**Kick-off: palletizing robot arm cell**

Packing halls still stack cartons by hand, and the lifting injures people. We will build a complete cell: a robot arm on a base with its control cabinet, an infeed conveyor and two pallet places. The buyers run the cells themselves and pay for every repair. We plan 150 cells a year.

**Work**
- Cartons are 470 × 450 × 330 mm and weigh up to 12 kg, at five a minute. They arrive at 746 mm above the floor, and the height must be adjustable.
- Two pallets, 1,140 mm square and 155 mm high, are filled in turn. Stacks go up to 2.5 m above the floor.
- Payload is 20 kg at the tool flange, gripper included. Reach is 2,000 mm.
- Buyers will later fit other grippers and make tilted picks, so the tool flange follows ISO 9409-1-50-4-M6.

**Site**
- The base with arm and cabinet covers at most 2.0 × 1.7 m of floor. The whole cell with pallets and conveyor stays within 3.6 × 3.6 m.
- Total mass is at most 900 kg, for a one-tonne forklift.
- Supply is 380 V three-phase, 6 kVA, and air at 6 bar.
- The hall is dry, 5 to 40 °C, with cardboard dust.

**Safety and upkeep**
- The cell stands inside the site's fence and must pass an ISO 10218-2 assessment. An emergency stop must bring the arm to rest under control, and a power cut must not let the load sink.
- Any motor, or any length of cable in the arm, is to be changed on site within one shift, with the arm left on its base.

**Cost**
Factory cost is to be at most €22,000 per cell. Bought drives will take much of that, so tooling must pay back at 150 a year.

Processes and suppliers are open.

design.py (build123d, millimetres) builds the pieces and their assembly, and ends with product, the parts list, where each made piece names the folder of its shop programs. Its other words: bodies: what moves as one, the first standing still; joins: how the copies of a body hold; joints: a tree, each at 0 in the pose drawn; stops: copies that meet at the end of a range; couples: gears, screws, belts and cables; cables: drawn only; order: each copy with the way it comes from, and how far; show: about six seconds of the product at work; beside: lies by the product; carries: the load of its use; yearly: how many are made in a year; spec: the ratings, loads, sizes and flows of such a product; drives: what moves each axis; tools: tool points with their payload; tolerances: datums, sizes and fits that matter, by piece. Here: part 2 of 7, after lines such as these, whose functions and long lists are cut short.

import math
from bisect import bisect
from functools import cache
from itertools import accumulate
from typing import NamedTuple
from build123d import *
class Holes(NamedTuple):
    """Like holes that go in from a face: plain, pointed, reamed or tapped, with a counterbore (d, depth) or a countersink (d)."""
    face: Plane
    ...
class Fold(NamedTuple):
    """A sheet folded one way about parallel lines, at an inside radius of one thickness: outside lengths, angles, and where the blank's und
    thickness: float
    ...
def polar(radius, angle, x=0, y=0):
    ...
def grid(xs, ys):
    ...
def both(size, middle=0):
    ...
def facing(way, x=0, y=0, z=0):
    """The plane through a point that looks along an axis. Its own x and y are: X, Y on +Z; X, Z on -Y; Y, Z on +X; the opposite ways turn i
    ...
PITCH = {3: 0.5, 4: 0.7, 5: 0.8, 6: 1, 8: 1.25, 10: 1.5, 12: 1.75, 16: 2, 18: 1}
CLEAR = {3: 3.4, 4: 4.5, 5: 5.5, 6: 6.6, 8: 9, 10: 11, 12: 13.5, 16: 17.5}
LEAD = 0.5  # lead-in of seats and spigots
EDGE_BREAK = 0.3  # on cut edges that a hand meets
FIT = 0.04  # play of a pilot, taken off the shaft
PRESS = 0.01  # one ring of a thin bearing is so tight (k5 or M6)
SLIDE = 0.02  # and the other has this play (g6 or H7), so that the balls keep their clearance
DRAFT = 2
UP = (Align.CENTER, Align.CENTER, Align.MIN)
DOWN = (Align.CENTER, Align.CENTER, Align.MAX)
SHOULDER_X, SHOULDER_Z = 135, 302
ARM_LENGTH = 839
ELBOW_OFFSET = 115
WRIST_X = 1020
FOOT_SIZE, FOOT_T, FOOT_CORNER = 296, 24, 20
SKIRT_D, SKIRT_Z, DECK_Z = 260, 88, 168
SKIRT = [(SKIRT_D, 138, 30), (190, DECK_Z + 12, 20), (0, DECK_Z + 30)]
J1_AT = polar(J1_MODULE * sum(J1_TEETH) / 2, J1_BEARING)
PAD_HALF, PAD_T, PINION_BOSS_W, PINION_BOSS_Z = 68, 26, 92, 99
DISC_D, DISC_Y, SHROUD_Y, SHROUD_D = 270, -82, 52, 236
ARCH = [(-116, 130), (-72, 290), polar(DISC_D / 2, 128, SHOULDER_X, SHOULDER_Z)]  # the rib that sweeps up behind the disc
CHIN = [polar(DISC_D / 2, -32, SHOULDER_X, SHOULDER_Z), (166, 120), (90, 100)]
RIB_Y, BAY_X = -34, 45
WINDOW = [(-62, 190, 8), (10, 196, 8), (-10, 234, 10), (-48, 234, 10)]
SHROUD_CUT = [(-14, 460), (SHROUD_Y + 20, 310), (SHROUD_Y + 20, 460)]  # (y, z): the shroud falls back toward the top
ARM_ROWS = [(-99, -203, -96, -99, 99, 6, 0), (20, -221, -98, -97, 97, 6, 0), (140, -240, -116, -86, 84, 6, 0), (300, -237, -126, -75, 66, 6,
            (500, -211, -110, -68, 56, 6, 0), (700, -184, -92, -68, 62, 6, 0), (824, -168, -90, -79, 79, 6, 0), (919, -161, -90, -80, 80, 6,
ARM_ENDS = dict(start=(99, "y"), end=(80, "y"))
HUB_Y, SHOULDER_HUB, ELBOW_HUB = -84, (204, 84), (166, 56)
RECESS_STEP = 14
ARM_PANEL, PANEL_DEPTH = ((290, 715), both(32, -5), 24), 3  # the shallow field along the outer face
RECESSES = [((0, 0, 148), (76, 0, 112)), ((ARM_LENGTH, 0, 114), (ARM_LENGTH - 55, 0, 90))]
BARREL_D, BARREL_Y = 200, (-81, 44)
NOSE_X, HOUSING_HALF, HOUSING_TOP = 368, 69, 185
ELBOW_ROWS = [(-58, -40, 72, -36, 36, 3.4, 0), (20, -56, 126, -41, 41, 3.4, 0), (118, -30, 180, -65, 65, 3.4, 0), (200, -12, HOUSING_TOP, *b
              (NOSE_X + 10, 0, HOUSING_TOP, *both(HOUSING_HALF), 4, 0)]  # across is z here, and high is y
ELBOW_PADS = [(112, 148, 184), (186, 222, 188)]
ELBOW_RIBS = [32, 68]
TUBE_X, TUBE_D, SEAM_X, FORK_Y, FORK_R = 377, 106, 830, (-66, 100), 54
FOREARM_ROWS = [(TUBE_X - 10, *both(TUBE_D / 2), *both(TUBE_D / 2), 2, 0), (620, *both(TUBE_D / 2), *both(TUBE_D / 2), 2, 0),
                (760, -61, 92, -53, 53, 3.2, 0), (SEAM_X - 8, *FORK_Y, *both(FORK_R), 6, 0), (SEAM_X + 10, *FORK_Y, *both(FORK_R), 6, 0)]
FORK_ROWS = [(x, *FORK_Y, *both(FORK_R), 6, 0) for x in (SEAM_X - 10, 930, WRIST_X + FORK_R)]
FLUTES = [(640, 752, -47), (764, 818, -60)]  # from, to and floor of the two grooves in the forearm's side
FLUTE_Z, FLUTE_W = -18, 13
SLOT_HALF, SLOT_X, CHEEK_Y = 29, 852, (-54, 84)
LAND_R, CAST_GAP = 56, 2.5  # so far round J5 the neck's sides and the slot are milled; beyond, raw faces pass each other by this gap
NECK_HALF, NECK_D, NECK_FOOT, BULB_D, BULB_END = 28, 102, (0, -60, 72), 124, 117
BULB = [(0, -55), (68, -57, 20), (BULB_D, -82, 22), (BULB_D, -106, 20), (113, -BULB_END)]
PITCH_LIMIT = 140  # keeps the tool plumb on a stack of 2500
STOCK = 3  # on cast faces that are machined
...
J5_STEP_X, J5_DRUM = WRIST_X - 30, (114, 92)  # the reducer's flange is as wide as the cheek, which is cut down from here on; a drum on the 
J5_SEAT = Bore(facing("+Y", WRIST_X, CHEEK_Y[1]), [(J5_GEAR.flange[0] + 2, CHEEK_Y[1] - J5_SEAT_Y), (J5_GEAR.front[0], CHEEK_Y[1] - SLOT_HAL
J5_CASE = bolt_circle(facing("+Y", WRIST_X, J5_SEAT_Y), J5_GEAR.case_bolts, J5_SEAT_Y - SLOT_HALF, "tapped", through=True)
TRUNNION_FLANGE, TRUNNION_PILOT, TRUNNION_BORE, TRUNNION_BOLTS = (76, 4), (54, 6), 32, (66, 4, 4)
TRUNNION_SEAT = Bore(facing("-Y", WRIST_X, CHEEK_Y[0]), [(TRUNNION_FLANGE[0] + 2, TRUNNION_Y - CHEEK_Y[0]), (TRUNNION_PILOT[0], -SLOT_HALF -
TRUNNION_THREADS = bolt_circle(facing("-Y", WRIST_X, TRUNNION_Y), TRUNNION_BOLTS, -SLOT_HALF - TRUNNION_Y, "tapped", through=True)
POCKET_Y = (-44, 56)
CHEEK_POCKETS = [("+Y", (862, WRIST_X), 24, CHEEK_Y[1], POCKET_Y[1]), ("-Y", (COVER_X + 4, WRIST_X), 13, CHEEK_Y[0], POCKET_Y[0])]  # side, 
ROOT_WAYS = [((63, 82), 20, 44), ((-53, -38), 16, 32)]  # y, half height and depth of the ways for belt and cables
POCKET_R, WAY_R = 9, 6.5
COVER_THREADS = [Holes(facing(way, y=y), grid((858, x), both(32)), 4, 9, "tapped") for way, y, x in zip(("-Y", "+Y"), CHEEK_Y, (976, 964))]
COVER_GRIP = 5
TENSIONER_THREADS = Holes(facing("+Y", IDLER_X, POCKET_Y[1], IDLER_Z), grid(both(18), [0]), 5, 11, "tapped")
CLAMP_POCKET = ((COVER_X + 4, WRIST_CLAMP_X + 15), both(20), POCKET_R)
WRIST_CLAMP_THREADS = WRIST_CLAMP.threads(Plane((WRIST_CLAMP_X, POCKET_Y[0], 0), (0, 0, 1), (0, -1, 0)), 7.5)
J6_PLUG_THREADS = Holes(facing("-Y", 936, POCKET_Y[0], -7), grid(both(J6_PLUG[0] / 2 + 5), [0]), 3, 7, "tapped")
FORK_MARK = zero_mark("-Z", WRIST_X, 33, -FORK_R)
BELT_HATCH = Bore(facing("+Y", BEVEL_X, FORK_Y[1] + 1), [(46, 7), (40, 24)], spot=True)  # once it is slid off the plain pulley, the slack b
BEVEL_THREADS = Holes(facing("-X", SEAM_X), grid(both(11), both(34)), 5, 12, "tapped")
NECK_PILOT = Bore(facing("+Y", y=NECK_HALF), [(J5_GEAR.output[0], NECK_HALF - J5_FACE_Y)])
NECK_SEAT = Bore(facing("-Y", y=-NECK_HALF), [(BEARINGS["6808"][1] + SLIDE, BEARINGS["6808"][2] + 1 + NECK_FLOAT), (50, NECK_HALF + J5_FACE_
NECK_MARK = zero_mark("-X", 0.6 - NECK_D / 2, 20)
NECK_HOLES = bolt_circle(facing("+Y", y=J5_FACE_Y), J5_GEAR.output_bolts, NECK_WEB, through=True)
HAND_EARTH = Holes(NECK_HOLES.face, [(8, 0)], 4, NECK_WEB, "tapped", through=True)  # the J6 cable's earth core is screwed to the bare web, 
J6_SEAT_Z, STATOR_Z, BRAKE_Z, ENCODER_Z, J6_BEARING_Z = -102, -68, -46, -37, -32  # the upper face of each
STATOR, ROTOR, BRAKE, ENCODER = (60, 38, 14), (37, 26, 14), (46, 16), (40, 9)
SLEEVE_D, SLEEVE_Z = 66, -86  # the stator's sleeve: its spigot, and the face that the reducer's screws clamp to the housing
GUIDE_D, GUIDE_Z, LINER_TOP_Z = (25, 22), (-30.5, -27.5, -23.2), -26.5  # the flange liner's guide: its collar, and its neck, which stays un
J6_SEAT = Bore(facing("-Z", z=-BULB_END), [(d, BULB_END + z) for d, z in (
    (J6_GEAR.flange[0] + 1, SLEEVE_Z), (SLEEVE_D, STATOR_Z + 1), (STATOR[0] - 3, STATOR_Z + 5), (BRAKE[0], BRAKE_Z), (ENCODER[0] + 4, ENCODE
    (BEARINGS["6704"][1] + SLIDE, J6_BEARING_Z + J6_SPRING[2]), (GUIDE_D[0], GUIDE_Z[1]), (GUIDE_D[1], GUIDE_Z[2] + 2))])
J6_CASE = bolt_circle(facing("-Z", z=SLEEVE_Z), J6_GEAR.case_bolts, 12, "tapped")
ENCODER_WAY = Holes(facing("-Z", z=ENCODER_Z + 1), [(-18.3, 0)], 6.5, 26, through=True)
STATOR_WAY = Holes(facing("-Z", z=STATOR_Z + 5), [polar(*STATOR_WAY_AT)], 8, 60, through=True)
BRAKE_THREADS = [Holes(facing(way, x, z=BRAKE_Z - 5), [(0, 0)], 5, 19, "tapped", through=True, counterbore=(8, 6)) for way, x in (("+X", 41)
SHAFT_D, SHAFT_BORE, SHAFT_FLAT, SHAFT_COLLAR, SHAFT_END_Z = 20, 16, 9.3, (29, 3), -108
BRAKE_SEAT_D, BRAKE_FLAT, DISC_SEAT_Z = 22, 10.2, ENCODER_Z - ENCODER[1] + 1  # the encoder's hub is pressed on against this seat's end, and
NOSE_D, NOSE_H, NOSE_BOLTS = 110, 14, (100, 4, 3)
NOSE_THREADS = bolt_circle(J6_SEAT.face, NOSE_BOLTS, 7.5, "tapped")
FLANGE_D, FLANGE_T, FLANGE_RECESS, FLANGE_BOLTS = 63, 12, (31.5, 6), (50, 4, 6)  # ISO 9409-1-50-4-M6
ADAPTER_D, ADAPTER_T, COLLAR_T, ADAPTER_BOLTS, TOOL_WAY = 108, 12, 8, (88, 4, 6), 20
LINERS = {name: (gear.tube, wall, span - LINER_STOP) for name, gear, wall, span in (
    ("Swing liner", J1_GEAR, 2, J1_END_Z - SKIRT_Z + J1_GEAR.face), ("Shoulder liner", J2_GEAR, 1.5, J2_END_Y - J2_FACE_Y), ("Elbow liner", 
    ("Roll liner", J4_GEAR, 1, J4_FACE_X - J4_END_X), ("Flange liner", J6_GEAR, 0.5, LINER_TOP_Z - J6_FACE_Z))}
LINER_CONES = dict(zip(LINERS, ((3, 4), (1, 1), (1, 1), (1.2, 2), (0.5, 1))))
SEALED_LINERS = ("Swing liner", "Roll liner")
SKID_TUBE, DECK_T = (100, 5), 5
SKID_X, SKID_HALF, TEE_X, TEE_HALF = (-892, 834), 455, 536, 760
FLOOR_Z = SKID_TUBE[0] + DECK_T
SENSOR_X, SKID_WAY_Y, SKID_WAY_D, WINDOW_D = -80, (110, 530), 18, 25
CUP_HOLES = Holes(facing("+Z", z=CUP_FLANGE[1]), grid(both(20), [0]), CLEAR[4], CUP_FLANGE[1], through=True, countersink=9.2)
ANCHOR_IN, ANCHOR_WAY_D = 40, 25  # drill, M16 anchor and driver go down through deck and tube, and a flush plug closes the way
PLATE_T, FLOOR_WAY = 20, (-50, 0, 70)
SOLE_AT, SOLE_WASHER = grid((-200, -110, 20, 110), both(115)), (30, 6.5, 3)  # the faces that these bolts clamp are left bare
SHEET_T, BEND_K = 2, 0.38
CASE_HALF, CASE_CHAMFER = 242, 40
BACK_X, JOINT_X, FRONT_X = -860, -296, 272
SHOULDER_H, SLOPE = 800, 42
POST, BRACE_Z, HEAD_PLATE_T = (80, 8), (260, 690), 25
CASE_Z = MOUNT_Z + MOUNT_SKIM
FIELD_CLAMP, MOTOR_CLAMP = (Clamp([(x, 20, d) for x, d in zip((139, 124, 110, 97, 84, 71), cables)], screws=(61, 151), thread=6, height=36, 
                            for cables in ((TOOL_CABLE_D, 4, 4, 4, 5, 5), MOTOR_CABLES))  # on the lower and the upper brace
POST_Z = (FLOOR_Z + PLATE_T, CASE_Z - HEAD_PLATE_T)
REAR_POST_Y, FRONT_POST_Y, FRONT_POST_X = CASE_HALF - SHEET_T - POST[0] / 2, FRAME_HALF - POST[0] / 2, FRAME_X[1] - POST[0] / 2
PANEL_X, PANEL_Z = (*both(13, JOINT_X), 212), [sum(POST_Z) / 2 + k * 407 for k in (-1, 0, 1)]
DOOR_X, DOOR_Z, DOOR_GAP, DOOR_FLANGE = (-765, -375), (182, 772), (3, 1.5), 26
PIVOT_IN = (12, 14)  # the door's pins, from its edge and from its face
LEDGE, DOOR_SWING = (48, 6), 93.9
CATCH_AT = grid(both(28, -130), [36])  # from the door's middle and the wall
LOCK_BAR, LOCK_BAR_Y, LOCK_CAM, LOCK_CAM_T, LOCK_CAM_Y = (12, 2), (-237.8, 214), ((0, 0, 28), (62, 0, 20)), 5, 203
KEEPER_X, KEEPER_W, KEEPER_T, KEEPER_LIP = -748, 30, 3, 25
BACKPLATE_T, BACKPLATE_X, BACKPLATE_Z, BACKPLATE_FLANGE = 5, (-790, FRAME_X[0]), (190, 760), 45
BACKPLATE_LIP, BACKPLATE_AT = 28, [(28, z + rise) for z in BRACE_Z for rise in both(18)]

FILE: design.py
# A gusset stands on the deck, across the backplate's far edge, and is screwed to its lip; slots take up the frame's scatter
STAY_T, STAY_FOOT, STAY_Y, STAY_TOP_W, STAY_SLOT = 3, 40, (-150, BACKPLATE_LIP - BACKPLATE_T / 2), 36, 3
LIP_AT, STAY_AT = grid([17], range(220, 731, 170)), grid([-768], (-135, -60, 15))
# Units on the backplate: side, x, z, width, height, depth
LARGE_DRIVE, SMALL_DRIVE, CONTACTOR = (78, 190, 170), (44, 190, 150), (45, 90, 90)
UNITS = {
    "Large servo drive": [(-1, x, 615, *LARGE_DRIVE) for x in (-395, -479, -563)],
    "Small servo drive": [(-1, x, 615, *SMALL_DRIVE) for x in (-634, -688)],
    "J6 servo drive": [(-1, -742, 615, *SMALL_DRIVE)],
    "J6 power supply": [(1, -537, 478, 65, 124, 125)],
    "Motion computer": [(-1, -680, 320, 160, 140, 70)],
    "Circuit breaker": [(1, -735, 670, 54, 90, 75)],
    "Mains filter": [(1, -660, 640, 60, 150, 85)],
    "Contactor": [(1, x, 670, *CONTACTOR) for x in (-585, -520)],
    "Braking resistor": [(1, -435, 615, 60, 200, 40)],
    "Power supply": [(1, -720, 320, 85, 130, 125)],
    "Safety relay": [(1, -595, 330, 45, 110, 115)],
    "Encoder battery": [(1, -512, 330, 60, 70, 30)],
    "Air regulator": [(1, -425, 300, 40, 130, 60)],
    "Earth bar": [(1, -375, 440, 16, 80, 20)],
}
DRIVES = [(name, k) for name, places in UNITS.items() if "drive" in name for k in range(len(places))]  # of J1 to J6
TERMINAL_X, TERMINAL_Y = sorted(x for k in range(5) for x in both(13 + 14.5 * k)), 41
EAR, EAR_T = 12, 4  # a unit's screw lug; breaker, contactors and relay are drawn as one with their rail adapters
EARTH_WAYS, AIR_PORT = range(-30, 31, 15), (-20, 30)  # on the earth bar and the regulator
BOARD, BOARD_T, BOARD_AT, BOARD_HOLES, STANDOFF = (180, 100), 1.6, (-470, 320), grid((-85, 0, 85), both(45)), 10

# ---- Conveyor, about its own middle
CONVEYOR = Pos(1613, -8, 0)
RAIL_LENGTH, RAIL_Y, RAIL_Z, RAIL_FLANGE, RAIL_T = 1054, 236, (645, 740), 46, 3
ROLLER_D, ROLLER_HALF, ROLLER_Z, ROLLER_PITCH, AXLE_HEX = 50, 230, 721, 82, 11
ROLLER_X = [k * ROLLER_PITCH for k in range(-6, 7)]
DRIVEN_ROLLER, CORD_D, CORD_RUN_D, CORD_Y = 6, 5, 43, (-205, -180)
AXLE_THREAD = (12, 1, 12)  # diameter, pitch and length, cut on the corners of the motor roller's hexagon at its cable end; a nut at 70 N m clamps it to the rail
GUIDE_LENGTH, GUIDE_TOP, TAB_X, TAB_Z = 1024, 826, [ROLLER_X[k] + ROLLER_PITCH / 2 for k in (1, 4, 7, 10)], 700
STOP_Z, STOP_LIP = (650, 830), 22
LEG, LEG_X, LEG_Y, LEG_Z, TIE_Z = (50, 2), (-311, 353), 257, (72, 639), 236
LEG_PLATE, LEG_PLATE_AT, LEG_NUT_T = (both(70), both(28), 3), grid(both(52), [6]), 8
LEVEL_FOOT_D = 100
EYE_AT = (ROLLER_X[0] + ROLLER_PITCH / 2, 676)  # the carton eye looks up between the first rollers
# The stop station lies in the far rail's channel at the infeed end; the rails being alike, it takes the eye's spare holes
STATION_BOX, STATION_H, STATION_KNOB = ((-35, 71), (-36, 24), 5), 53, (44, -6)

# ---- What the cell works on
PALLET, PALLET_H, PALLET_DECK, PALLET_FOOT = 1140, 155, 50, 170
PALLET_AT = grid([-36], both(SKID_HALF + 5 + PALLET / 2))
LATTICE_D, LATTICE_AT, LATTICE_PITCH, LATTICE_HOLE = 440, 252, 88, 70
CARTON, CARTON_WALL = (470, 450, 330), 4

# ---- Folded sheets
TOP_Z = CASE_Z + SHEET_T
SLOPE_RUN = (TOP_Z - SHOULDER_H) / math.tan(math.radians(SLOPE))
SEAM_GAP, FRONT_RETURN = 0.5, 42
DOOR_MID, DOOR_H, DOOR_HALF = sum(DOOR_X) / 2, DOOR_Z[1] - DOOR_Z[0] - 2 * DOOR_GAP[1], (DOOR_X[1] - DOOR_X[0]) / 2 - DOOR_GAP[0]
FRONT_SLANT = (CASE_CHAMFER - SHEET_T) * math.sqrt(2)
HOOD = Fold(SHEET_T, [SHOULDER_H - FLOOR_Z, SLOPE_RUN / math.cos(math.radians(SLOPE)), JOINT_X - SEAM_GAP - BACK_X - SLOPE_RUN], [90 - SLOPE, SLOPE],
            Plane((BACK_X, 0, FLOOR_Z), (0, 0, 1), (1, 0, 0)))
SIDES = {side: Fold(SHEET_T, [JOINT_X - SEAM_GAP - BACK_X - CASE_CHAMFER, CASE_CHAMFER * math.sqrt(2) - 1.5], [45],
                    Plane((JOINT_X - SEAM_GAP, side * CASE_HALF, 0), (-1, 0, 0), (0, -side, 0))) for side in both(1)}
FRONT = Fold(SHEET_T, [FRONT_RETURN, FRONT_SLANT, 2 * (CASE_HALF - CASE_CHAMFER), FRONT_SLANT, FRONT_RETURN], [45] * 4,
             Plane((FRONT_X - CASE_CHAMFER + SHEET_T - FRONT_RETURN, CASE_HALF - SHEET_T, 0), (1, 0, 0), (0, -1, 0)))
DOOR = Fold(SHEET_T, [DOOR_FLANGE, DOOR_H, DOOR_FLANGE], [90, 90], Plane((0, DOOR_FLANGE, 0), (0, -1, 0), (0, 0, 1)))
KEEPER = Fold(KEEPER_T, [KEEPER_LIP, CASE_HALF - SHEET_T - LOCK_CAM_Y + 1 + KEEPER_T, KEEPER_LIP], [90, 90], Plane.XY)
BACKPLATE = Fold(BACKPLATE_T, [BACKPLATE_LIP, BACKPLATE_X[1] - BACKPLATE_X[0], BACKPLATE_FLANGE], [90, 90], Plane((BACKPLATE_X[0], BACKPLATE_LIP - BACKPLATE_T / 2, 0), (0, -1, 0), (1, 0, 0)))
STAY = Fold(STAY_T, [STAY_FOOT, BACKPLATE_Z[1] - FLOOR_Z], [90], Plane((BACKPLATE_X[0] - STAY_T + STAY_FOOT, 0, FLOOR_Z), (-1, 0, 0), (0, 0, 1)))
COUPLING_BRACKET = Fold(COUPLING_T, [TURRET_PANEL_Y - TURRET_CLAMP_Y + 9, TURRET_LINES["Air"][1] + TURRET_PANEL_RIM - DECK_Z - STOCK], [90],
                        Plane((0, TURRET_CLAMP_Y - 9, DECK_Z + STOCK), (0, 1, 0), (0, 0, 1)))
RAIL = Fold(RAIL_T, [RAIL_FLANGE, RAIL_Z[1] - RAIL_Z[0], RAIL_FLANGE], [90, 90], Plane((0, RAIL_FLANGE, RAIL_Z[0]), (0, -1, 0), (0, 0, 1)))
END_STOP = Fold(RAIL_T, [STOP_Z[1] - STOP_Z[0], STOP_LIP], [90], Plane((0, 0, STOP_Z[0]), (0, 0, 1), (-1, 0, 0)))

# ---- Holes that are drilled after sawing, cutting or folding
CROSS_WAYS, FRONT_WAYS = ([Holes(facing(way, y=y), [(at, 0)], SKID_WAY_D, SKID_TUBE[1], through=True) for way, y in zip(("-Y", "+Y"), both(SKID_TUBE[0] / 2))] for at in SKID_WAY_Y)
FRONT_ANCHORS, REAR_ANCHORS = ([Holes(facing(way, z=z), grid(both(half - ANCHOR_IN), [0]), d, SKID_TUBE[1], through=True)
                                for way, z, d in zip(("-Z", "+Z"), both(SKID_TUBE[0] / 2), (CLEAR[16], ANCHOR_WAY_D))] for half in (TEE_HALF, SKID_HALF))  # nut and washer go in by the open end
# The pallet is set against the beam. Its sensor is held by two nuts in a cup, which is screwed into the outer wall's window, and comes out with sensor and plug
BEAM_WAYS = [Holes(facing(way, y=y), [(SENSOR_X, 0)], d, SKID_TUBE[1], through=True) for way, y, d in zip(("-Y", "+Y"), both(SKID_TUBE[0] / 2), (SKID_WAY_D, WINDOW_D))]
CUP_THREADS = Holes(facing("+Y", SENSOR_X, SKID_TUBE[0] / 2), CUP_HOLES.points, 4, SKID_TUBE[1], "tapped", through=True)
PAD_THREADS = Holes(facing("+Z", z=PLATE_T), SOLE_AT, 16, PLATE_T, "tapped", through=True)
REAR_POST_THREADS, FRONT_POST_THREADS = (Holes(facing("-Y", y=-POST[0] / 2), grid([z - sum(POST_Z) / 2 for z in PANEL_Z], columns), 8, POST[1] + 1, "tapped", through=True)
                                         for columns in ([x - JOINT_X for x in PANEL_X[:2]], [PANEL_X[2] - FRONT_POST_X]))
BRACE_THREADS = Holes(facing("-Y", y=-POST[0] / 2), [(-y, z - BRACE_Z[0]) for y, z in BACKPLATE_AT[:2]], 8, POST[1], "tapped", through=True)
BRACE_CLAMP_THREADS = MOTOR_CLAMP.threads(facing("+Z", z=POST[0] / 2), POST[1], through=True)
PIVOT_AT = grid(both(DOOR_HALF - PIVOT_IN[0]), [PIVOT_IN[1]])
LEDGE_HOLES = [Holes(facing("+Z", z=LEDGE[1]), PIVOT_AT[1:], 6, LEDGE[1], "reamed", through=True), Holes(facing("+Z", z=LEDGE[1]), CATCH_AT, 4, LEDGE[1], "tapped", through=True)]
BACKPLATE_FACE = facing("-Y", y=-BACKPLATE_T / 2)
UNIT_THREADS = Holes(BACKPLATE_FACE, [(x, lug) for places in UNITS.values() for _, x, z, _, h, _ in places for lug in both((h + EAR) / 2, z)], 4, BACKPLATE_T, "tapped", through=True)
BOARD_THREADS = Holes(BACKPLATE_FACE, [(BOARD_AT[0] + x, BOARD_AT[1] + z) for x, z in BOARD_HOLES], 3, BACKPLATE_T, "tapped", through=True)
LIP_THREADS = Holes(facing("-X", BACKPLATE_X[0]), [(y, -z) for y, z in LIP_AT], 6, BACKPLATE_T, "tapped", through=True)
DECK_THREADS = Holes(facing("+Z", z=DECK_T), STAY_AT, 6, DECK_T, "tapped", through=True)
RAIL_HOLES = Holes(facing("-Z", z=RAIL_Z[0]), [(end * (leg + x), RAIL_Y - LEG_Y - y) for end in both(1) for leg in LEG_X for x, y in LEG_PLATE_AT], CLEAR[6], RAIL_T, through=True)
LEG_NUT_THREAD = Holes(facing("+Z", z=LEG_NUT_T), [(0, 0)], 16, LEG_NUT_T, "tapped", through=True)


# ---- Sculpted bodies
def section(x, y0, y1, z0, z1, n, mid, slope, side):
    """The outline across X at x: y0 to y1 wide at height mid, z0 to z1 high. n: 2 an ellipse, 3 full, 6 nearly square; (above, below) if they differ. Both halves lean in from mid by slope, the draft."""
    y, half, edges = (y0 + y1) / 2, (y1 - y0) / 2, []
    for high, power in zip((z1 - mid, z0 - mid), n if isinstance(n, tuple) else (n, n)):
        if abs(high) < 1e-6:
            edges.append(Edge.make_line((x, y1, mid), (x, y0, mid)))
            continue
        lean = min(slope * abs(high), 0.6 * half)
        turns = [k * math.pi / 400 for k in range(401)]
        rise = [abs(math.sin(t)) ** (2 / power) if 0 < k < 400 else 0 for k, t in enumerate(turns)]
        fine = [Vector(x, y + (half - lean * r) * math.copysign(abs(math.cos(t)) ** (2 / power), math.cos(t)), mid + high * r) for t, r in zip(turns, rise)]
        run = [0, *accumulate((b - a).length for a, b in zip(fine, fine[1:]))]
        spots = [(bisect(run, s := run[-1] * k / 12) - 1, s) for k in range(1, 12)]
        points = [fine[0], *(fine[i] + (fine[i + 1] - fine[i]) * ((s - run[i]) / (run[i + 1] - run[i])) for i, s in spots), fine[-1]]
        ways = [Vector(0, -lean, way * high).normalized() * (run[-1] / 12) for way in (1, -1)]
        edges.append(Edge.make_spline(points, ways, parameters=list(range(13)), scale=False))
    return Wire([edges[side < 0], Edge.make_line((x, y0, mid), (x, y1, mid))] if side else edges)


def rounded(s, depth, how):
    """Rows that close the end s over depth: a "dome", a barrel about "y" or "z" (which narrows at its tip, for draft), or "flat" with an edge of that radius."""
    x, y0, y1, z0, z1, n, mid = s
    y, out = (y0 + y1) / 2, []
    for f in (0.12, 0.2, 0.3, 0.4, 0.5, 0.6, 0.7, 0.8, 0.87, 0.93, 0.97, 0.99, 1):
        fy, fz = {"dome": (f, f), "y": (1, f), "z": (f, 1 - (1 - f) ** 4 * 1.3), "flat": (1, 1)}[how]
        edge = abs(depth) * (1 - f) * (how == "flat")
        out.append((x + depth * (1 - math.sqrt(1 - f * f)), y + (y0 - y) * fy + edge, y + (y1 - y) * fy - edge, mid + (z0 - mid) * fz + edge, mid + (z1 - mid) * fz - edge, n, mid))
    return out


def even(rows):
    """Rows at even steps, on curves that pass through the given ones and never overshoot them: a loft through uneven sections bulges."""
    flat = [(*r[:5], *(r[5] if isinstance(r[5], tuple) else (r[5], r[5])), r[6]) for r in rows]
    steps = [math.hypot(b[0] - a[0], max(abs(v - u) for u, v in zip(a[1:5], b[1:5]))) for a, b in zip(flat, flat[1:])]
    rates = [[(v - u) / h for u, v in zip(a, b)] for a, b, h in zip(flat, flat[1:], steps)]
    slopes = [rates[0], *([2 * p * q / (p + q) if p * q > 0 else 0 for p, q in zip(a, b)] for a, b in zip(rates, rates[1:])), rates[-1]]
    out, count = [], min(max(round(sum(steps) / 15), 20), 40)
    for i in range(count):
        s, k = i * sum(steps) / (count - 1), 0
        while k < len(steps) - 1 and s > steps[k]:
            s, k = s - steps[k], k + 1
        t, h = s / steps[k], steps[k]
        r = [(1 + 2 * t) * (1 - t) ** 2 * a + t * (1 - t) ** 2 * h * p + t * t * (3 - 2 * t) * b + t * t * (t - 1) * h * q for a, b, p, q in zip(flat[k], flat[k + 1], slopes[k], slopes[k + 1])]
        out.append((*r[:5], (r[5], r[6]), r[7]))
    return out


def laid(rows, wall, start, end, past):
    rows = [(*r[:5], r[5] if len(r) > 5 else 2.5, r[6] if len(r) > 6 else (r[3] + r[4]) / 2) for r in rows]
    if wall:
        slope = lambda k, i: (rows[min(k + 1, len(rows) - 1)][i] - rows[max(k - 1, 0)][i]) / (rows[min(k + 1, len(rows) - 1)][0] - rows[max(k - 1, 0)][0])
        rows = [(r[0], *(r[i] + wall * math.hypot(1, slope(k, i)) * (1 if i % 2 else -1) for i in range(1, 5)), *r[5:]) for k, r in enumerate(rows)]
    for way, how in ((1, start), (-1, end)):
        first, rest = (rows[0], rows[1:]) if way > 0 else (rows[-1], rows[-2::-1])
        first = (first[0] + way * (wall if how else -past * bool(wall)), *first[1:])
        rows = ((rounded(first, way * max(how[0] - wall, 1), how[1]) if how else [first]) + rest)[::way]
    return even(rows)


def body(rows, wall=0.0, start=None, end=None, side=0, past=1.0, draft=1.5, at=Plane.XY):
    """A smooth solid along X through rows (x, y0, y1, z0, z1, n, mid); n and mid may be left off; mid = z0 (a flat bottom) is for solid bodies with square or dome ends only.
    start, end: (depth, "dome", "y", "z" or "flat") closes that end inside the first or last x, round or with an edge radius, and the next row lies further in than depth; None cuts it square and leaves it open.
    With wall: the room inside, which runs past an open end. side: 1 or -1 gives only what lies above or below mid; a room then reaches 1 past it, so that a half shell is the one less the other. at: where X, Y and Z lie."""
    rows = [(*r[:6], r[6] - side * bool(wall)) for r in laid(rows, wall, start, end, past)]
    near = [(rows[max(k - 1, 0)], rows[min(k + 1, len(rows) - 1)]) for k in range(len(rows))]
    steep = [min(math.hypot(1, max(abs(b[1] - a[1]), abs(b[2] - a[2])) / (b[0] - a[0])), 4) for a, b in near]
    return Solid.make_loft([at * section(*r, math.tan(math.radians(draft)) * s, side) for r, s in zip(rows, steep)])


# ---- Features that many pieces share; each works on the part being built
def turned(profile, face=Plane.XY, mode=Mode.ADD):
    """Revolves a profile of (diameter, height) about the face's normal; a third number rounds that corner."""
    with BuildSketch(Plane(face.origin, face.x_dir, -face.y_dir)) as half:
        outline([(p[0] / 2, *p[1:]) for p in profile])
    revolve(half.sketch, Axis(face.origin, face.z_dir), mode=mode)


def outline(corners, mode=Mode.ADD):
    """Adds a polygon of (x, y) or (x, y, radius) to the sketch being built."""
    if sum(a[0] * b[1] - a[1] * b[0] for a, b in zip(corners, [*corners[1:], corners[0]])) < 0:
        corners = corners[::-1]
    turns = []
    for before, corner, after in zip([corners[-1], *corners], corners, [*corners[1:], corners[0]]):
        at, radius = Vector(*corner[:2]), corner[2] if len(corner) == 3 else 0
        a, b = ((Vector(*other[:2]) - at).normalized() for other in (before, after))
        half = math.radians(a.get_angle(b)) / 2
        turns.append([at + a * radius / math.tan(half), at + (a + b).normalized() * (radius / math.sin(half) - radius), at + b * radius / math.tan(half)] if radius else [at])
    edges = []
    for turn, following in zip(turns, [*turns[1:], turns[0]]):
        edges += [Edge.make_three_point_arc(*turn)] if len(turn) == 3 else []
        edges += [Edge.make_line(turn[-1], following[0])] if (turn[-1] - following[0]).length > 1e-6 else []
    add(Face(Wire(edges)), mode=mode)


def egg(first, second, mode=Mode.ADD):
    """Adds the outline round two circles (x, y, diameter) to the sketch being built."""
    (x0, y0, d0), (x1, y1, d1) = first, second
    way, spread = math.degrees(math.atan2(y1 - y0, x1 - x0)), math.degrees(math.acos((d0 - d1) / 2 / math.hypot(x1 - x0, y1 - y0)))
    a = [polar(d0 / 2, way + turn, x0, y0) for turn in (spread, 180, -spread)]
    b = [polar(d1 / 2, way + turn, x1, y1) for turn in (-spread, 0, spread)]
    add(Face(Wire([Edge.make_three_point_arc(*a), Edge.make_line(a[2], b[0]), Edge.make_three_point_arc(*b), Edge.make_line(b[2], a[0])])), mode=mode)


def block(xs, ys, zs, radius=0, mode=Mode.ADD):
    """A block between limits, its upright edges rounded."""
    with BuildSketch(Plane.XY.offset(min(zs))) as plan:
        panel(xs, ys, radius)
    extrude(plan.sketch, abs(zs[1] - zs[0]), mode=mode)


def panel(xs, ys, radius=0, mode=Mode.ADD):
    """Adds a rectangle between limits to the sketch being built."""
    size = abs(xs[1] - xs[0]), abs(ys[1] - ys[0])
    with Locations((sum(xs) / 2, sum(ys) / 2)):
        RectangleRounded(*size, radius, mode=mode) if radius else Rectangle(*size, mode=mode)


def ring(outer, inner, low, high, face=Plane.XY, mode=Mode.ADD):
    turned([(inner, low), (outer, low), (outer, high), (inner, high)], face, mode)


def drafted(sketch, ahead, behind, mode=Mode.ADD):
    """Extrudes a sketch on the parting to both sides, with the foundry's draft."""
    for amount in (ahead, -behind):
        if amount:
            extrude(sketch, amount, taper=DRAFT, mode=mode)


def tap_drill(d):
    return round((d - PITCH[d]) * 20) / 20


def drilled_depth(holes):
    return holes.depth + 3 * PITCH[holes.d] if holes.kind == "tapped" and not holes.through else holes.depth


def drill(*patterns):
    for holes in patterns:
        with Locations(holes.face), Locations(*holes.points):
            Cylinder(holes.d / 2, holes.depth, align=DOWN, mode=Mode.SUBTRACT)
            if drilled_depth(holes) > holes.depth:
                Cylinder(tap_drill(holes.d) / 2, drilled_depth(holes), align=DOWN, mode=Mode.SUBTRACT)
            if holes.kind == "pointed":
                with Locations((0, 0, -holes.depth)):
                    Cone(0, holes.d / 2, 0.3 * holes.d, align=DOWN, mode=Mode.SUBTRACT)
            if holes.counterbore:
                Cylinder(holes.counterbore[0] / 2, holes.counterbore[1], align=DOWN, mode=Mode.SUBTRACT)
            if holes.countersink:
                Cone(0, holes.countersink / 2, holes.countersink / 2, align=DOWN, mode=Mode.SUBTRACT)


def bore(*seats):
    for seat in seats:
        profile, top = [(0, 0)], 0
        for d, depth in seat.steps:
            profile += [(d, 0), (d, -depth)] if seat.spot and not top else [(d + 2 * LEAD, -top), (d, -top - LEAD), (d, -depth)]
            top = depth
        turned([*profile, (0, -top)], seat.face, Mode.SUBTRACT)


# ---- The links' outer bodies, from which castings and covers are cut. With stock they are the foundry's patterns.
def trim(face, stock=0, half=150):
    """Cuts the body off at a face whose x lies in the parting."""
    end = [(-half, stock), (0, 2 * stock), (half, stock)] if stock else [(-half, 0), (half, 0)]
    with BuildSketch(Plane(face.origin, face.y_dir, face.x_dir)) as scrap:
        outline([*end, (half, 30), (-half, 30)])
    extrude(scrap.sketch, half, both=True, mode=Mode.SUBTRACT)


def sand_pocket(face, steps):
    """A round, stepped pocket that the mould's own sand forms."""
    profile, top = [(0, 40), (steps[0][0] + 3, 40)], 0
    for k, (d, depth) in enumerate(steps):
        profile += [(d, -top)] * (k > 0) + [(d - 2 * (depth - top) * math.tan(math.radians(DRAFT)), -depth, 4)]
        top = depth
    turned([*profile, (0, -top)], face, Mode.SUBTRACT)


def rough(seat):
    return [(d - 2 * STOCK, depth - STOCK) for d, depth in seat.steps]


@cache
def turret_skin(stock=0):
    with BuildPart() as skin:
        with BuildSketch(Plane.XZ) as upright:
            with BuildLine():
                ThreePointArc(*ARCH)
                ThreePointArc(ARCH[-1], polar(DISC_D / 2, 45, SHOULDER_X, SHOULDER_Z), CHIN[0])
                Polyline(*CHIN, ARCH[0])
            make_face()
        drafted(upright.sketch, -DISC_Y, SHROUD_Y)
        fillet(skin.faces().sort_by(Axis.Y)[0].edges(), 6)
        with BuildSketch(Plane.YZ) as fall:
            outline(SHROUD_CUT)
        extrude(fall.sketch, 2 * DISC_D, both=True, mode=Mode.SUBTRACT)
        turned([(0, SKIRT_Z - 10), (SKIRT_D, SKIRT_Z - 10), *SKIRT])
        trim(J1_SEAT.face, stock)
        with BuildSketch(Plane.XZ) as pad:  # the J1 motor's pad, on the pinion's boss
            (x0, x1), b0, under, top = both(PAD_HALF + 4, J1_AT[0]), J1_AT[0] - PINION_BOSS_W / 2, DECK_Z - PAD_T, DECK_Z + 10
            outline([(x0, top), (x0, under, 6), (b0, under, 8), (b0, PINION_BOSS_Z, 10), (x1, PINION_BOSS_Z, 10), (x1, top)])
        drafted(pad.sketch, PAD_HALF - J1_AT[1], PAD_HALF + J1_AT[1])
        sand_pocket(J2_SEAT.face, rough(J2_SEAT)[:2])
        sand_pocket(facing("+Y", SHOULDER_X, SHROUD_Y, SHOULDER_Z), [(SHROUD_D, SHROUD_Y - J2_MOTOR_Y - STOCK)])
    return skin.part


@cache
def turret_core():
    """The motor's bay beside the rib, the window, the cable way, the gear room and the hollow under the shoulder."""
    with BuildPart() as core:
        with BuildSketch(Plane.XZ.offset(-RIB_Y)):
            panel((-230, BAY_X), (DECK_Z + STOCK, 450), 8)
            with Locations((SHOULDER_X, SHOULDER_Z)):
                Circle(DISC_D / 2 - 2, mode=Mode.SUBTRACT)
        extrude(amount=-180)
        with BuildSketch(Plane.XZ.offset(-RIB_Y)):
            outline(WINDOW)
        extrude(amount=60)
        (room, roof), _ = rough(J1_SEAT)
        turned([(0, SKIRT_Z - 40), (room, SKIRT_Z - 40), (room, SKIRT_Z + roof, 4), (J1_WAY_D, SKIRT_Z + roof), (J1_WAY_D, DECK_Z + 10), (0, DECK_Z + 10)])
        with BuildSketch(facing("-Y", y=CHIN_ROOM_Y[1])) as chin:
            outline(CHIN_ROOM)
        extrude(chin.sketch, CHIN_ROOM_Y[1] - CHIN_ROOM_Y[0])
    return core.part


@cache
def upper_arm_skin(stock=0):
    with BuildPart() as skin:
        add(body(ARM_ROWS, **ARM_ENDS))
        for x, (d, length) in ((0, SHOULDER_HUB), (ARM_LENGTH, ELBOW_HUB)):
            turned([(0, -10), (d, -10), (d, length - 14, 30), (d - 24, length), (0, length)], facing("-Y", x, HUB_Y))
            trim(facing("+Y", x, HUB_Y), stock)
    return skin.part


@cache
def upper_arm_core():
    """The hollow along the arm, and the two recesses that it opens into. It follows the skin into the corners and round the sunk field, so that the wall freezes evenly."""
    rows = [r for r in even(ARM_ROWS) if ARM_ROOM[0] - 20 < r[0] < ARM_ROOM[1] + 20]
    with BuildPart() as core:
        add(body(rows, ARM_WALL))
        add(upper_arm_panel(ARM_WALL), mode=Mode.SUBTRACT)
        for circles, floor in zip(RECESSES, WEB_Y):
            x, _, d = circles[0]
            turned([(0, 0), (d - 2, 0, 3), (d - 2, 30), (0, 30)], facing("-Y", x, floor - STOCK))
            with BuildSketch(facing("-Y", y=floor - RECESS_STEP)):
                egg(*circles)
            extrude(amount=155)
    return core.part


@cache
def upper_arm_panel(wall=0):
    """The side core that sinks the field in the outer face; with a wall, the metal behind the field too."""
    (x0, x1), _, _ = ARM_PANEL
    floor = [(x, y + PANEL_DEPTH + wall) for x, y, *_ in even(ARM_ROWS) if x0 - 40 < x < x1 + 40]
    with BuildPart() as core:
        with BuildSketch():
            with BuildLine():
                Spline(*floor)
                Polyline(floor[0], *[(x, y - 30) for x, y in (floor[0], floor[-1])], floor[-1])
            make_face()
        extrude(amount=50, both=True)
        with BuildSketch(Plane.XZ):
            panel(*inset(ARM_PANEL, -0.75 * wall))  # so the step round the field is no thicker than the wall
        extrude(amount=300, mode=Mode.INTERSECT)
    return core.part


@cache
def elbow_skin(stock=0):
    with BuildPart() as skin:
        add(body(ELBOW_ROWS, at=Plane.XZ))
        trim(Plane((NOSE_X, 0, ELBOW_OFFSET), (0, 0, 1), (1, 0, 0)), stock)
        turned([(0, stock - BARREL_Y[0]), (BARREL_D - 4, stock - BARREL_Y[0]), (BARREL_D, 0), (BARREL_D - 3, -BARREL_Y[1], 6), (0, -BARREL_Y[1])], facing("-Y"))
        with BuildSketch(Plane.XZ) as pads:  # for the user's valves
            for x0, x1, top in ELBOW_PADS:
                panel((x0, x1), (top - 24, top), 3)
        drafted(pads.sketch, 32, 32)
        with BuildSketch(Plane.XZ.offset(20)) as ribs:
            for angle in ELBOW_RIBS:
                with Locations(polar(BARREL_D / 2 + 4, angle)):
                    SlotOverall(52, 14, rotation=angle)
        drafted(ribs.sketch, 56, 0)
        with BuildSketch(Plane.XZ) as rim:  # round the hand hole
            panel(*inset(HAND_HOLE, -HAND_HOLE_RIM - STOCK))
        drafted(rim.sketch, 0, HAND_HOLE_Y + stock)
        sand_pocket(J3_SEAT.face, rough(J3_SEAT)[:2])
        sand_pocket(facing("+Y", y=BARREL_Y[1]), [(J3_RECESS_D, BARREL_Y[1] - J3_MOTOR_Y - STOCK)])
    return skin.part


@cache
def elbow_core():
    with BuildPart() as core:
        add(body(ELBOW_ROOM, start=(10, "flat"), end=(6, "flat"), at=Plane.XZ))
        with BuildSketch(facing("-Y", y=HAND_HOLE_Y + 25)):
            panel(*HAND_HOLE)
        extrude(amount=60)
        with BuildSketch(Plane.YZ.offset(ELBOW_ROOM[-1][0] - 20)):
            egg(*THROAT)
        extrude(amount=170)
        with BuildSketch(Plane.XZ) as nape:
            outline(NAPE_ROOM)
        extrude(nape.sketch, NAPE_HALF, both=True)
    return core.part


@cache
def forearm_skin(stock=0):
    with BuildPart() as skin:
        add(body(FOREARM_ROWS))
        trim(FOREARM_PILOT.face, stock)
        trim(SEAM_HOLES.face, stock)
    return skin.part


@cache
def forearm_core():
    return body(FOREARM_ROOM)


@cache
def wrist_skin():
    return body(FORK_ROWS, end=(FORK_R, "y"))

@cache
def fork_skin(stock=0):
    with BuildPart() as skin:
        add(wrist_skin())
        trim(SEAM_THREADS.face, stock)
        with BuildSketch() as slot:
            panel((SLOT_X, WRIST_X), both(NECK_HALF + CAST_GAP), 20)
            panel((WRIST_X - LAND_R, WRIST_X), both(FORK_R), mode=Mode.SUBTRACT)
            panel(both(2 * FORK_R, WRIST_X), both(SLOT_HALF - STOCK))
        for amount in both(FORK_R + 5):
            extrude(slot.sketch, amount, taper=-1.5, mode=Mode.SUBTRACT)
        if not stock:
            block(both(2 * FORK_R, WRIST_X), both(SLOT_HALF), both(2 * FORK_R), mode=Mode.SUBTRACT)
        shoulder = [(d + 2 * CAST_GAP, z + CAST_GAP, radius) for d, z, radius in BULB[1:3]] + [(BULB_D + 2 * CAST_GAP, -170)]
        for side in both(1):  # scoops, let the bulb reach the ends of its swing
            end = Pos(WRIST_X, 0, 0) * Rot(0, side * (PITCH_LIMIT + 1) - 90, 0)
            turned([(0, -54), *shoulder, (0, shoulder[-1][1])], Plane(end), Mode.SUBTRACT)
            with BuildSketch(Plane(end * Location(Plane.YZ))) as swept:
                outline([(half * d / 2, z - 0.3) for half in both(1) for d, z, *_ in shoulder[::half]])
            revolve(swept.sketch, Axis((WRIST_X, 0, 0), (0, -side, 0)), PITCH_LIMIT - 90, mode=Mode.SUBTRACT)
    return skin.part


def fork_core():
    """Leaves the covers' seats, the cheeks' pockets and the J5 bores open; all that it shapes is machined."""
    with BuildPart() as core:
        block((J5_STEP_X + STOCK, WRIST_X + FORK_R + 10), (J5_SEAT_Y + STOCK, FORK_Y[1]), both(FORK_R + 10))
        for (way, (x0, x1), half, top, floor), seat in zip(CHEEK_POCKETS, (J5_SEAT, TRUNNION_SEAT)):
            block((COVER_X + STOCK, WRIST_X + FORK_R + 10), (top + math.copysign(STOCK, top), top + math.copysign(40, top)), both(FORK_R + 10))
            with BuildSketch(facing(way, y=floor).offset(STOCK)) as pocket:
                panel((x0 + STOCK, x1), both(half - STOCK), POCKET_R)
            extrude(pocket.sketch, abs(top - floor) + STOCK)
            (d, depth), (neck, _) = rough(seat)
            turned([(0, 10), (d, 10), (d, -depth, 3), (neck, -depth), (neck, -abs(top)), (0, -abs(top))], seat.face)
    return core.part


@cache
def pitch_skin(stock=0):
    with BuildPart() as skin:
        with BuildSketch(Plane.XZ) as neck:
            egg((0, 0, NECK_D), NECK_FOOT)
        drafted(neck.sketch, NECK_HALF, NECK_HALF)
        fillet([edge for face in skin.faces().filter_by(Axis.Y) for edge in face.edges()], 4)
        if stock:
            for way, y in zip(("-Y", "+Y"), both(NECK_HALF)):
                with BuildSketch(facing("-Y", y=y)) as land:
                    egg((0, 0, NECK_D - 11), (*NECK_FOOT[:2], NECK_FOOT[2] - 11))
                    Circle(FORK_R, mode=Mode.INTERSECT)
                extrude(land.sketch, stock, facing(way).z_dir, taper=DRAFT)
        turned([*BULB, (BULB[-1][0] - 10, -BULB_END - 10), (0, -BULB_END - 10)])
        trim(J6_SEAT.face, stock)
    return skin.part


def pitch_core():
    """Leaves the seats of J6 and of the J5 bearing open; all that it shapes is machined."""
    with BuildPart() as core:
        profile, top = [(0, 40)], -40
        for d, depth in [rough(J6_SEAT)[k] for k in (0, 1, 2, 4)] + [(rough(J6_SEAT)[-1][0], BULB_END)]:
            profile, top = [*profile, (d, -top), (d, -depth)], depth
        turned([*profile, (0, -top)], J6_SEAT.face)
        d, depth = rough(NECK_SEAT)[-1]
        turned([(0, 25), (d - 3, 25), (d, -1), (d - 2, -depth, 4), (0, -depth)], NECK_SEAT.face)
    return core.part


# ---- The arm's made pieces
def foot_blank():
    with BuildSketch() as blank:
        RectangleRounded(FOOT_SIZE, FOOT_SIZE, FOOT_CORNER)
        panel(*STOP_NOTCH, Mode.SUBTRACT)
    return blank.sketch


def make_foot():
    with BuildPart() as foot:
        extrude(foot_blank(), FOOT_T)
        bore(FOOT_SEAT)
        width, depth, half = STOP_GROOVE
        with BuildSketch(FOOT_SEAT.face):
            SlotArc(Edge.make_circle(STOP_R, start_angle=-half, end_angle=half), width)
        extrude(amount=-depth, mode=Mode.SUBTRACT)
        drill(FOOT_BOLTS, FOOT_CARRIER, FOOT_DOWELS, FOOT_CLOCK, FOOT_HOLDS, FOOT_EARTH, FOOT_MARK)
    return foot.part


def make_stop_slide():
    width, length, height = STOP_SLIDE
    with BuildPart() as slide:
        Box(width, length, STOP_SHOULDER_Z, align=UP)
        Box(width, STOP_TOOTH, height, align=UP)
        drill(STOP_ROD_HOLE)
    return slide.part


def make_stop_rod():
    with BuildPart() as rod:
        Cylinder(STOP_ROD_D / 2, 2 * STOP_HALF)
    return rod.part


def make_crush_tube():
    return round_tube(*CRUSH_TUBE)


def make_stop_cover():
    with BuildPart() as cover:
        block(both(FOOT_T / 2, STOP_COVER_X), both(STOP_HALF), (0, FOOT_T))
        block(both(STOP_COVER_REBATE, STOP_COVER_X + FOOT_T / 2), both(STOP_HALF), both(STOP_COVER_REBATE, FOOT_T), mode=Mode.SUBTRACT)
        drill(STOP_COVER_HOLES)
    return cover.part


def make_turret():
    with BuildPart() as turret:
        add(turret_skin())
        add(turret_core(), mode=Mode.SUBTRACT)
        block(*J1_FLAT, (DECK_Z, DECK_Z + 2 * STOCK), 11, Mode.SUBTRACT)
        bore(J1_SEAT, J1_MOTOR_SEAT, J2_SEAT, J2_MOTOR_FLAT)
        drill(J1_CASE, GREASE_PORTS, TURRET_CLAMP_THREADS, J1_MOTOR_THREADS, J2_CASE, J2_MOTOR_THREADS, J2_PORT_WAYS, *BRACKET_THREADS, *TURRET_MARKS)
    return turret.part


def make_upper_arm():
    with BuildPart() as arm:
        add(upper_arm_skin())
        add(upper_arm_core(), mode=Mode.SUBTRACT)
        add(upper_arm_panel(), mode=Mode.SUBTRACT)
        bore(*HUB_SEATS, *HUB_FLOORS)
        drill(ARM_DRAINS, *HUB_BOLTS, *HUB_CLOCKS, *CAP_THREADS, *ARM_CLAMP_THREADS, *CLAMP_THREADS, *HUB_MARKS)
    return arm.part


def hub_cap(d, wells, boss=None):
    """A lid on two wells, over the hub's bolts and the cables' bend."""
    under, rim = CAP_HEIGHT - CAP_T, CAP_HEIGHT - CAP_T - 1
    crown = [(0, CAP_HEIGHT), (0, under)]
    if boss:
        top, inner = CAP_HEIGHT + boss[1], boss[0] - 2 * CAP_T
        crown = [(boss[0], CAP_HEIGHT, 2), (boss[0], top, 8), (0, top), (0, top - CAP_T), (inner, top - CAP_T, 5), (inner, under)]
    with BuildPart() as cap:
        turned([(d - 2 * CAP_T, under), (d - 2 * CAP_T, rim), (d, rim), (d, CAP_HEIGHT, 2), *crown])
        with Locations(*wells):
            Cylinder(CAP_WELL[0] / 2, under, align=UP)
        drill(Holes(facing("+Z", z=CAP_HEIGHT), wells, CLEAR[4], CAP_HEIGHT, counterbore=(CAP_WELL[1], under)))
    return cap.part


def make_shoulder_cap():
    return hub_cap(RECESSES[0][0][2] - 6, CAP_THREADS[0].points)


def make_elbow_cap():
    return hub_cap(RECESSES[1][0][2] - 6, CAP_THREADS[1].points, CAP_BOSS)


def make_elbow_housing():
    with BuildPart() as housing:
        add(elbow_skin())
        add(elbow_core(), mode=Mode.SUBTRACT)
        with BuildSketch(ROLL_PLATE_THREADS.face):
            panel(*ROLL_PLATE)
        extrude(amount=NOSE_X, mode=Mode.SUBTRACT)
        with BuildSketch(J3_MOTOR_SEAT.face):
            panel(*J3_FLAT)
        extrude(amount=2 * STOCK, mode=Mode.SUBTRACT)
        bore(J3_SEAT, J3_MOTOR_SEAT)
        drill(J3_CASE, J3_WEEPS, J3_PORT_WAYS, J3_MOTOR_THREADS, ROLL_PLATE_THREADS, HAND_HOLE_THREADS, ELBOW_MARK)
    return housing.part


def inset(shape, by):
    """A rounded rectangle (xs, ys, radius), smaller all round."""
    (x0, x1), (y0, y1), radius = shape
    return (x0 + by, x1 - by), (y0 + by, y1 - by), radius - by


def make_roll_plate():
    with BuildPart() as plate:
        xs, ys, radius = inset(ROLL_PLATE, 2 * FIT)
        block(xs, ys, (0, ROLL_PLATE_T), radius)
        chamfer(plate.faces().sort_by(Axis.Z)[0].edges(), LEAD)
        ring(J4_GEAR.flange[0], 0, -ROLL_BOSS, 0)
        bore(ROLL_PLATE_SEAT)
        block(*ROLL_PLATE_POCKET[:2], (ROLL_PLATE_T - ROLL_POCKET_DEPTH, ROLL_PLATE_T), ROLL_PLATE_POCKET[2], Mode.SUBTRACT)
        drill(ROLL_PLATE_HOLES, J4_CASE, ROLL_PLATE_MARK)
    return plate.part


def make_gear_bell():
    """Carries the J4 motor on the reducer's back. With its lid and seal it is the spur gears' closed room, half filled with the reducers' semi-fluid grease."""
    with BuildPart() as bell:
        with BuildSketch():
            egg(*BELL)
        extrude(amount=BELL_H)
        bore(*BELL_ROOMS, BELL_SEAL_SEAT, BELL_PILOT, BELL_WAY)
        drill(BELL_HOLES, J4_MOTOR_THREADS, *BELL_PORTS)
    return bell.part


def make_forearm():
    with BuildPart() as forearm:
        add(forearm_skin())
        add(forearm_core(), mode=Mode.SUBTRACT)
        for xs, ys, floor in SEAM_NOTCHES:
            block(xs, ys, (floor, 2 * floor), NOTCH_R, Mode.SUBTRACT)
        for x0, x1, floor in FLUTES:
            with BuildSketch(facing("-Y", (x0 + x1) / 2, floor, FLUTE_Z)):
                SlotOverall(x1 - x0, FLUTE_W)
            extrude(amount=FORK_R, mode=Mode.SUBTRACT)
        bore(FOREARM_PILOT, BELT_HATCH)
        drill(FOREARM_THREADS, SEAM_HOLES, SEAM_DOWELS[0])
    return forearm.part


def make_wrist_fork():
    with BuildPart() as fork:
        add(fork_skin())
        for y in CHEEK_Y:  # the covers' seats
            block((COVER_X, WRIST_X + 2 * FORK_R), (y, 2 * y), both(2 * FORK_R), mode=Mode.SUBTRACT)
        block((J5_STEP_X, WRIST_X + 2 * FORK_R), (J5_SEAT_Y, FORK_Y[1]), both(2 * FORK_R), mode=Mode.SUBTRACT)
        for way, xs, half, top, floor in CHEEK_POCKETS:
            with BuildSketch(facing(way, y=floor)):
                panel(xs, both(half), POCKET_R)
            extrude(amount=abs(top - floor), mode=Mode.SUBTRACT)
        with BuildSketch(facing("-Y", y=POCKET_Y[0])):
            panel(*CLAMP_POCKET)
        extrude(amount=POCKET_Y[0] - CHEEK_Y[0], mode=Mode.SUBTRACT)
        for ys, half, depth in ROOT_WAYS:
            with BuildSketch(facing("+X", SEAM_X)):
                panel(ys, both(half), WAY_R)
            extrude(amount=depth, mode=Mode.SUBTRACT)
        bore(J5_SEAT, TRUNNION_SEAT)
        drill(J5_CASE, TRUNNION_THREADS, SEAM_THREADS, SEAM_DOWELS[1], BEVEL_THREADS, TENSIONER_THREADS, WRIST_CLAMP_THREADS, J6_PLUG_THREADS, FORK_MARK, *COVER_THREADS)
    return fork.part


def reducer_hood():
    """The end of the belt cover, which reaches down over the J5 reducer."""
    (d, top), axis, low = J5_DRUM, facing("+Y", WRIST_X), J5_SEAT_Y + 0.5
    with BuildPart() as hood:
        add(wrist_skin())
        block((J5_STEP_X, WRIST_X), (low, CHEEK_Y[1]), both(d), mode=Mode.INTERSECT)
        turned([(0, low), (d, low), (d, top, 6), (0, top)], axis)
        block((COVER_X, J5_STEP_X + 0.5), (0, CHEEK_Y[1]), both(d), mode=Mode.SUBTRACT)
        ring(J5_SEAT.steps[0][0], 0, 0, CHEEK_Y[1], axis, Mode.SUBTRACT)
    return hood.part


def cheek_cover(side):
    """The crown of one cheek, hollowed over belt or cables."""
    seat, height = COVER_THREADS[side].face, abs(FORK_Y[side] - CHEEK_Y[side])
    with BuildPart() as cover:
        add(fork_skin())
        block((COVER_X + 0.5, WRIST_X + 2 * FORK_R), (CHEEK_Y[side], 2 * CHEEK_Y[side]), both(2 * FORK_R), mode=Mode.INTERSECT)
        if side:
            add(reducer_hood())
        with BuildSketch(seat):
            panel((COVER_X + 6, WRIST_X + 24), both(22), 16)
        extrude(amount=height - COVER_WALL - 1, mode=Mode.SUBTRACT)
        drill(Holes(seat.offset(height), COVER_THREADS[side].points, CLEAR[4], height, counterbore=(8, height - COVER_GRIP)))
    return cover.part


def make_cable_cover():
    return cheek_cover(0)


def make_belt_cover():
    return cheek_cover(1)


def make_pitch_housing():
    with BuildPart() as housing:
        add(pitch_skin())
        bore(J6_SEAT, NECK_SEAT, NECK_PILOT)
        drill(NECK_HOLES, HAND_EARTH, ENCODER_WAY, STATOR_WAY, J6_CASE, NOSE_THREADS, NECK_MARK, *BRAKE_THREADS)
    return housing.part


# Turned pieces: the outside and the bore, each as (diameter, z) from the lower end to the upper
def spigot(d, start, end):
    """A cylinder from start to end, with its lead-in at the end."""
    return [(d, start), (d, end - math.copysign(LEAD, end - start)), (d - 2 * LEAD, end)][::1 if end > start else -1]


def socket(d, floor, mouth):
    """A bore from floor to mouth, with its lead-in at the mouth."""
    return [(d, floor), (d, mouth - math.copysign(LEAD, mouth - floor)), (d + 2 * LEAD, mouth)][::1 if mouth > floor else -1]


def roll_hub_profile():
    under, top = ROLL_HUB_H - ROLL_HUB_FLANGE, ROLL_HUB_H + ROLL_PILOT[1]
    seat = BEARINGS["6816"][0] - SLIDE
    rim = [(TUBE_D - 2 * EDGE_BREAK, under), (TUBE_D, under + EDGE_BREAK), (TUBE_D, ROLL_HUB_H - EDGE_BREAK), (TUBE_D - 2 * EDGE_BREAK, ROLL_HUB_H)]
    return ([(seat - 2 * LEAD, -GEAR_PILOT), *spigot(seat, under, ROLL_BOSS - 1), *rim, *spigot(ROLL_PILOT[0] - FIT, ROLL_HUB_H, top)],
            [*socket(J4_GEAR.output[0], 0, -GEAR_PILOT), (30, 0), (30, ROLL_HUB_WEB), *socket(ROLL_HUB_ROOM, ROLL_HUB_WEB, top)])


def trunnion_profile():
    seat, _, width = BEARINGS["6808"]
    shoulder = 1 - NECK_HALF - TRUNNION_Y
    return ([*spigot(TRUNNION_FLANGE[0], 0, -TRUNNION_FLANGE[1]), *spigot(TRUNNION_PILOT[0] - FIT, 0, TRUNNION_PILOT[1]), (seat + 3, TRUNNION_PILOT[1]), (seat + 3, shoulder),
             *spigot(seat + PRESS, shoulder, shoulder + width)], socket(TRUNNION_BORE, shoulder + width, -TRUNNION_FLANGE[1]))


def rotor_shaft_profile():
    hub_end, collar = J6_SEAT_Z + J6_GEAR.rear[1], STATOR_Z + SHAFT_COLLAR[1]
    return ([*spigot(SHAFT_D, hub_end, SHAFT_END_Z), *spigot(ROTOR[1] - FIT, STATOR_Z, hub_end), (SHAFT_COLLAR[0], STATOR_Z), (SHAFT_COLLAR[0], collar),
             *spigot(BRAKE_SEAT_D, collar, DISC_SEAT_Z), *spigot(SHAFT_D + PRESS, DISC_SEAT_Z, J6_BEARING_Z)], [(SHAFT_BORE, SHAFT_END_Z), (SHAFT_BORE, J6_BEARING_Z)])


def stator_sleeve_profile():
    """Centres the stator on the reducer's back, and both in the hand; it comes out with them, and frees brake and encoder."""
    floor, ledge, room = J6_SEAT_Z + J6_GEAR.rear[1] + 0.5, STATOR_Z - STATOR[2], STATOR[0] - 3
    return ([*spigot(J6_GEAR.flange[0], SLEEVE_Z, J6_SEAT_Z), *spigot(SLEEVE_D - FIT, SLEEVE_Z, STATOR_Z)],
            [*socket(J6_GEAR.rear[0], floor, J6_SEAT_Z), (room, floor), (room, ledge), *socket(STATOR[0], ledge, STATOR_Z)])


def liner_guide_profile():
    """Bears the flange liner's free end, and covers its edge with a funnel that stands still."""
    (collar, neck), (low, step, top), (d, wall, _) = GUIDE_D, GUIDE_Z, LINERS["Flange liner"]
    throat, lip = d - 2 * wall - 0.4, LINER_TOP_Z + 0.5
    return ([(collar + FIT, low), (collar + FIT, step), *spigot(neck - 0.2, step, top)],
            [*socket(d + 0.1, lip, low), (throat, lip), (throat, lip + 0.6), (throat + 0.8, lip + 1.8), (throat + 3, top)])


def liner_profile(name):
    (d, wall, length), (under, cone) = LINERS[name], LINER_CONES[name]
    foot = [(d, 0)] if name in SEALED_LINERS else [(d - under, 0), (d, cone)]
    return [*foot, (d, length - cone), (d - under, length)], [(d - 2 * wall, 0), (d - 2 * wall, length)]


def nose_ring_profile():
    _, seat, width = SEALS["J6"]
    return ([*spigot(J6_SEAT.steps[0][0] - FIT, 0, -GEAR_PILOT), (NOSE_D, 0), (NOSE_D, NOSE_H - 1), (NOSE_D - 2, NOSE_H)],
            [(J6_GEAR.front[0] + 2, -GEAR_PILOT), (J6_GEAR.front[0] + 2, NOSE_H - width), *socket(seat, NOSE_H - width, NOSE_H)])


def tool_flange_profile():
    floor = FLANGE_T - FLANGE_RECESS[1]
    return (spigot(FLANGE_D, -GEAR_PILOT, FLANGE_T),
            [*socket(J6_GEAR.output[0], 0, -GEAR_PILOT), (TOOL_WAY, 0), (TOOL_WAY, floor), *socket(FLANGE_RECESS[0], floor, FLANGE_T)])


def tool_adapter_profile():
    top = FLANGE_RECESS[1] - 1
    return [*spigot(ADAPTER_D, -ADAPTER_T, 0), *spigot(FLANGE_RECESS[0] - FIT, 0, top)], [(TOOL_WAY, -ADAPTER_T), (TOOL_WAY, top)]
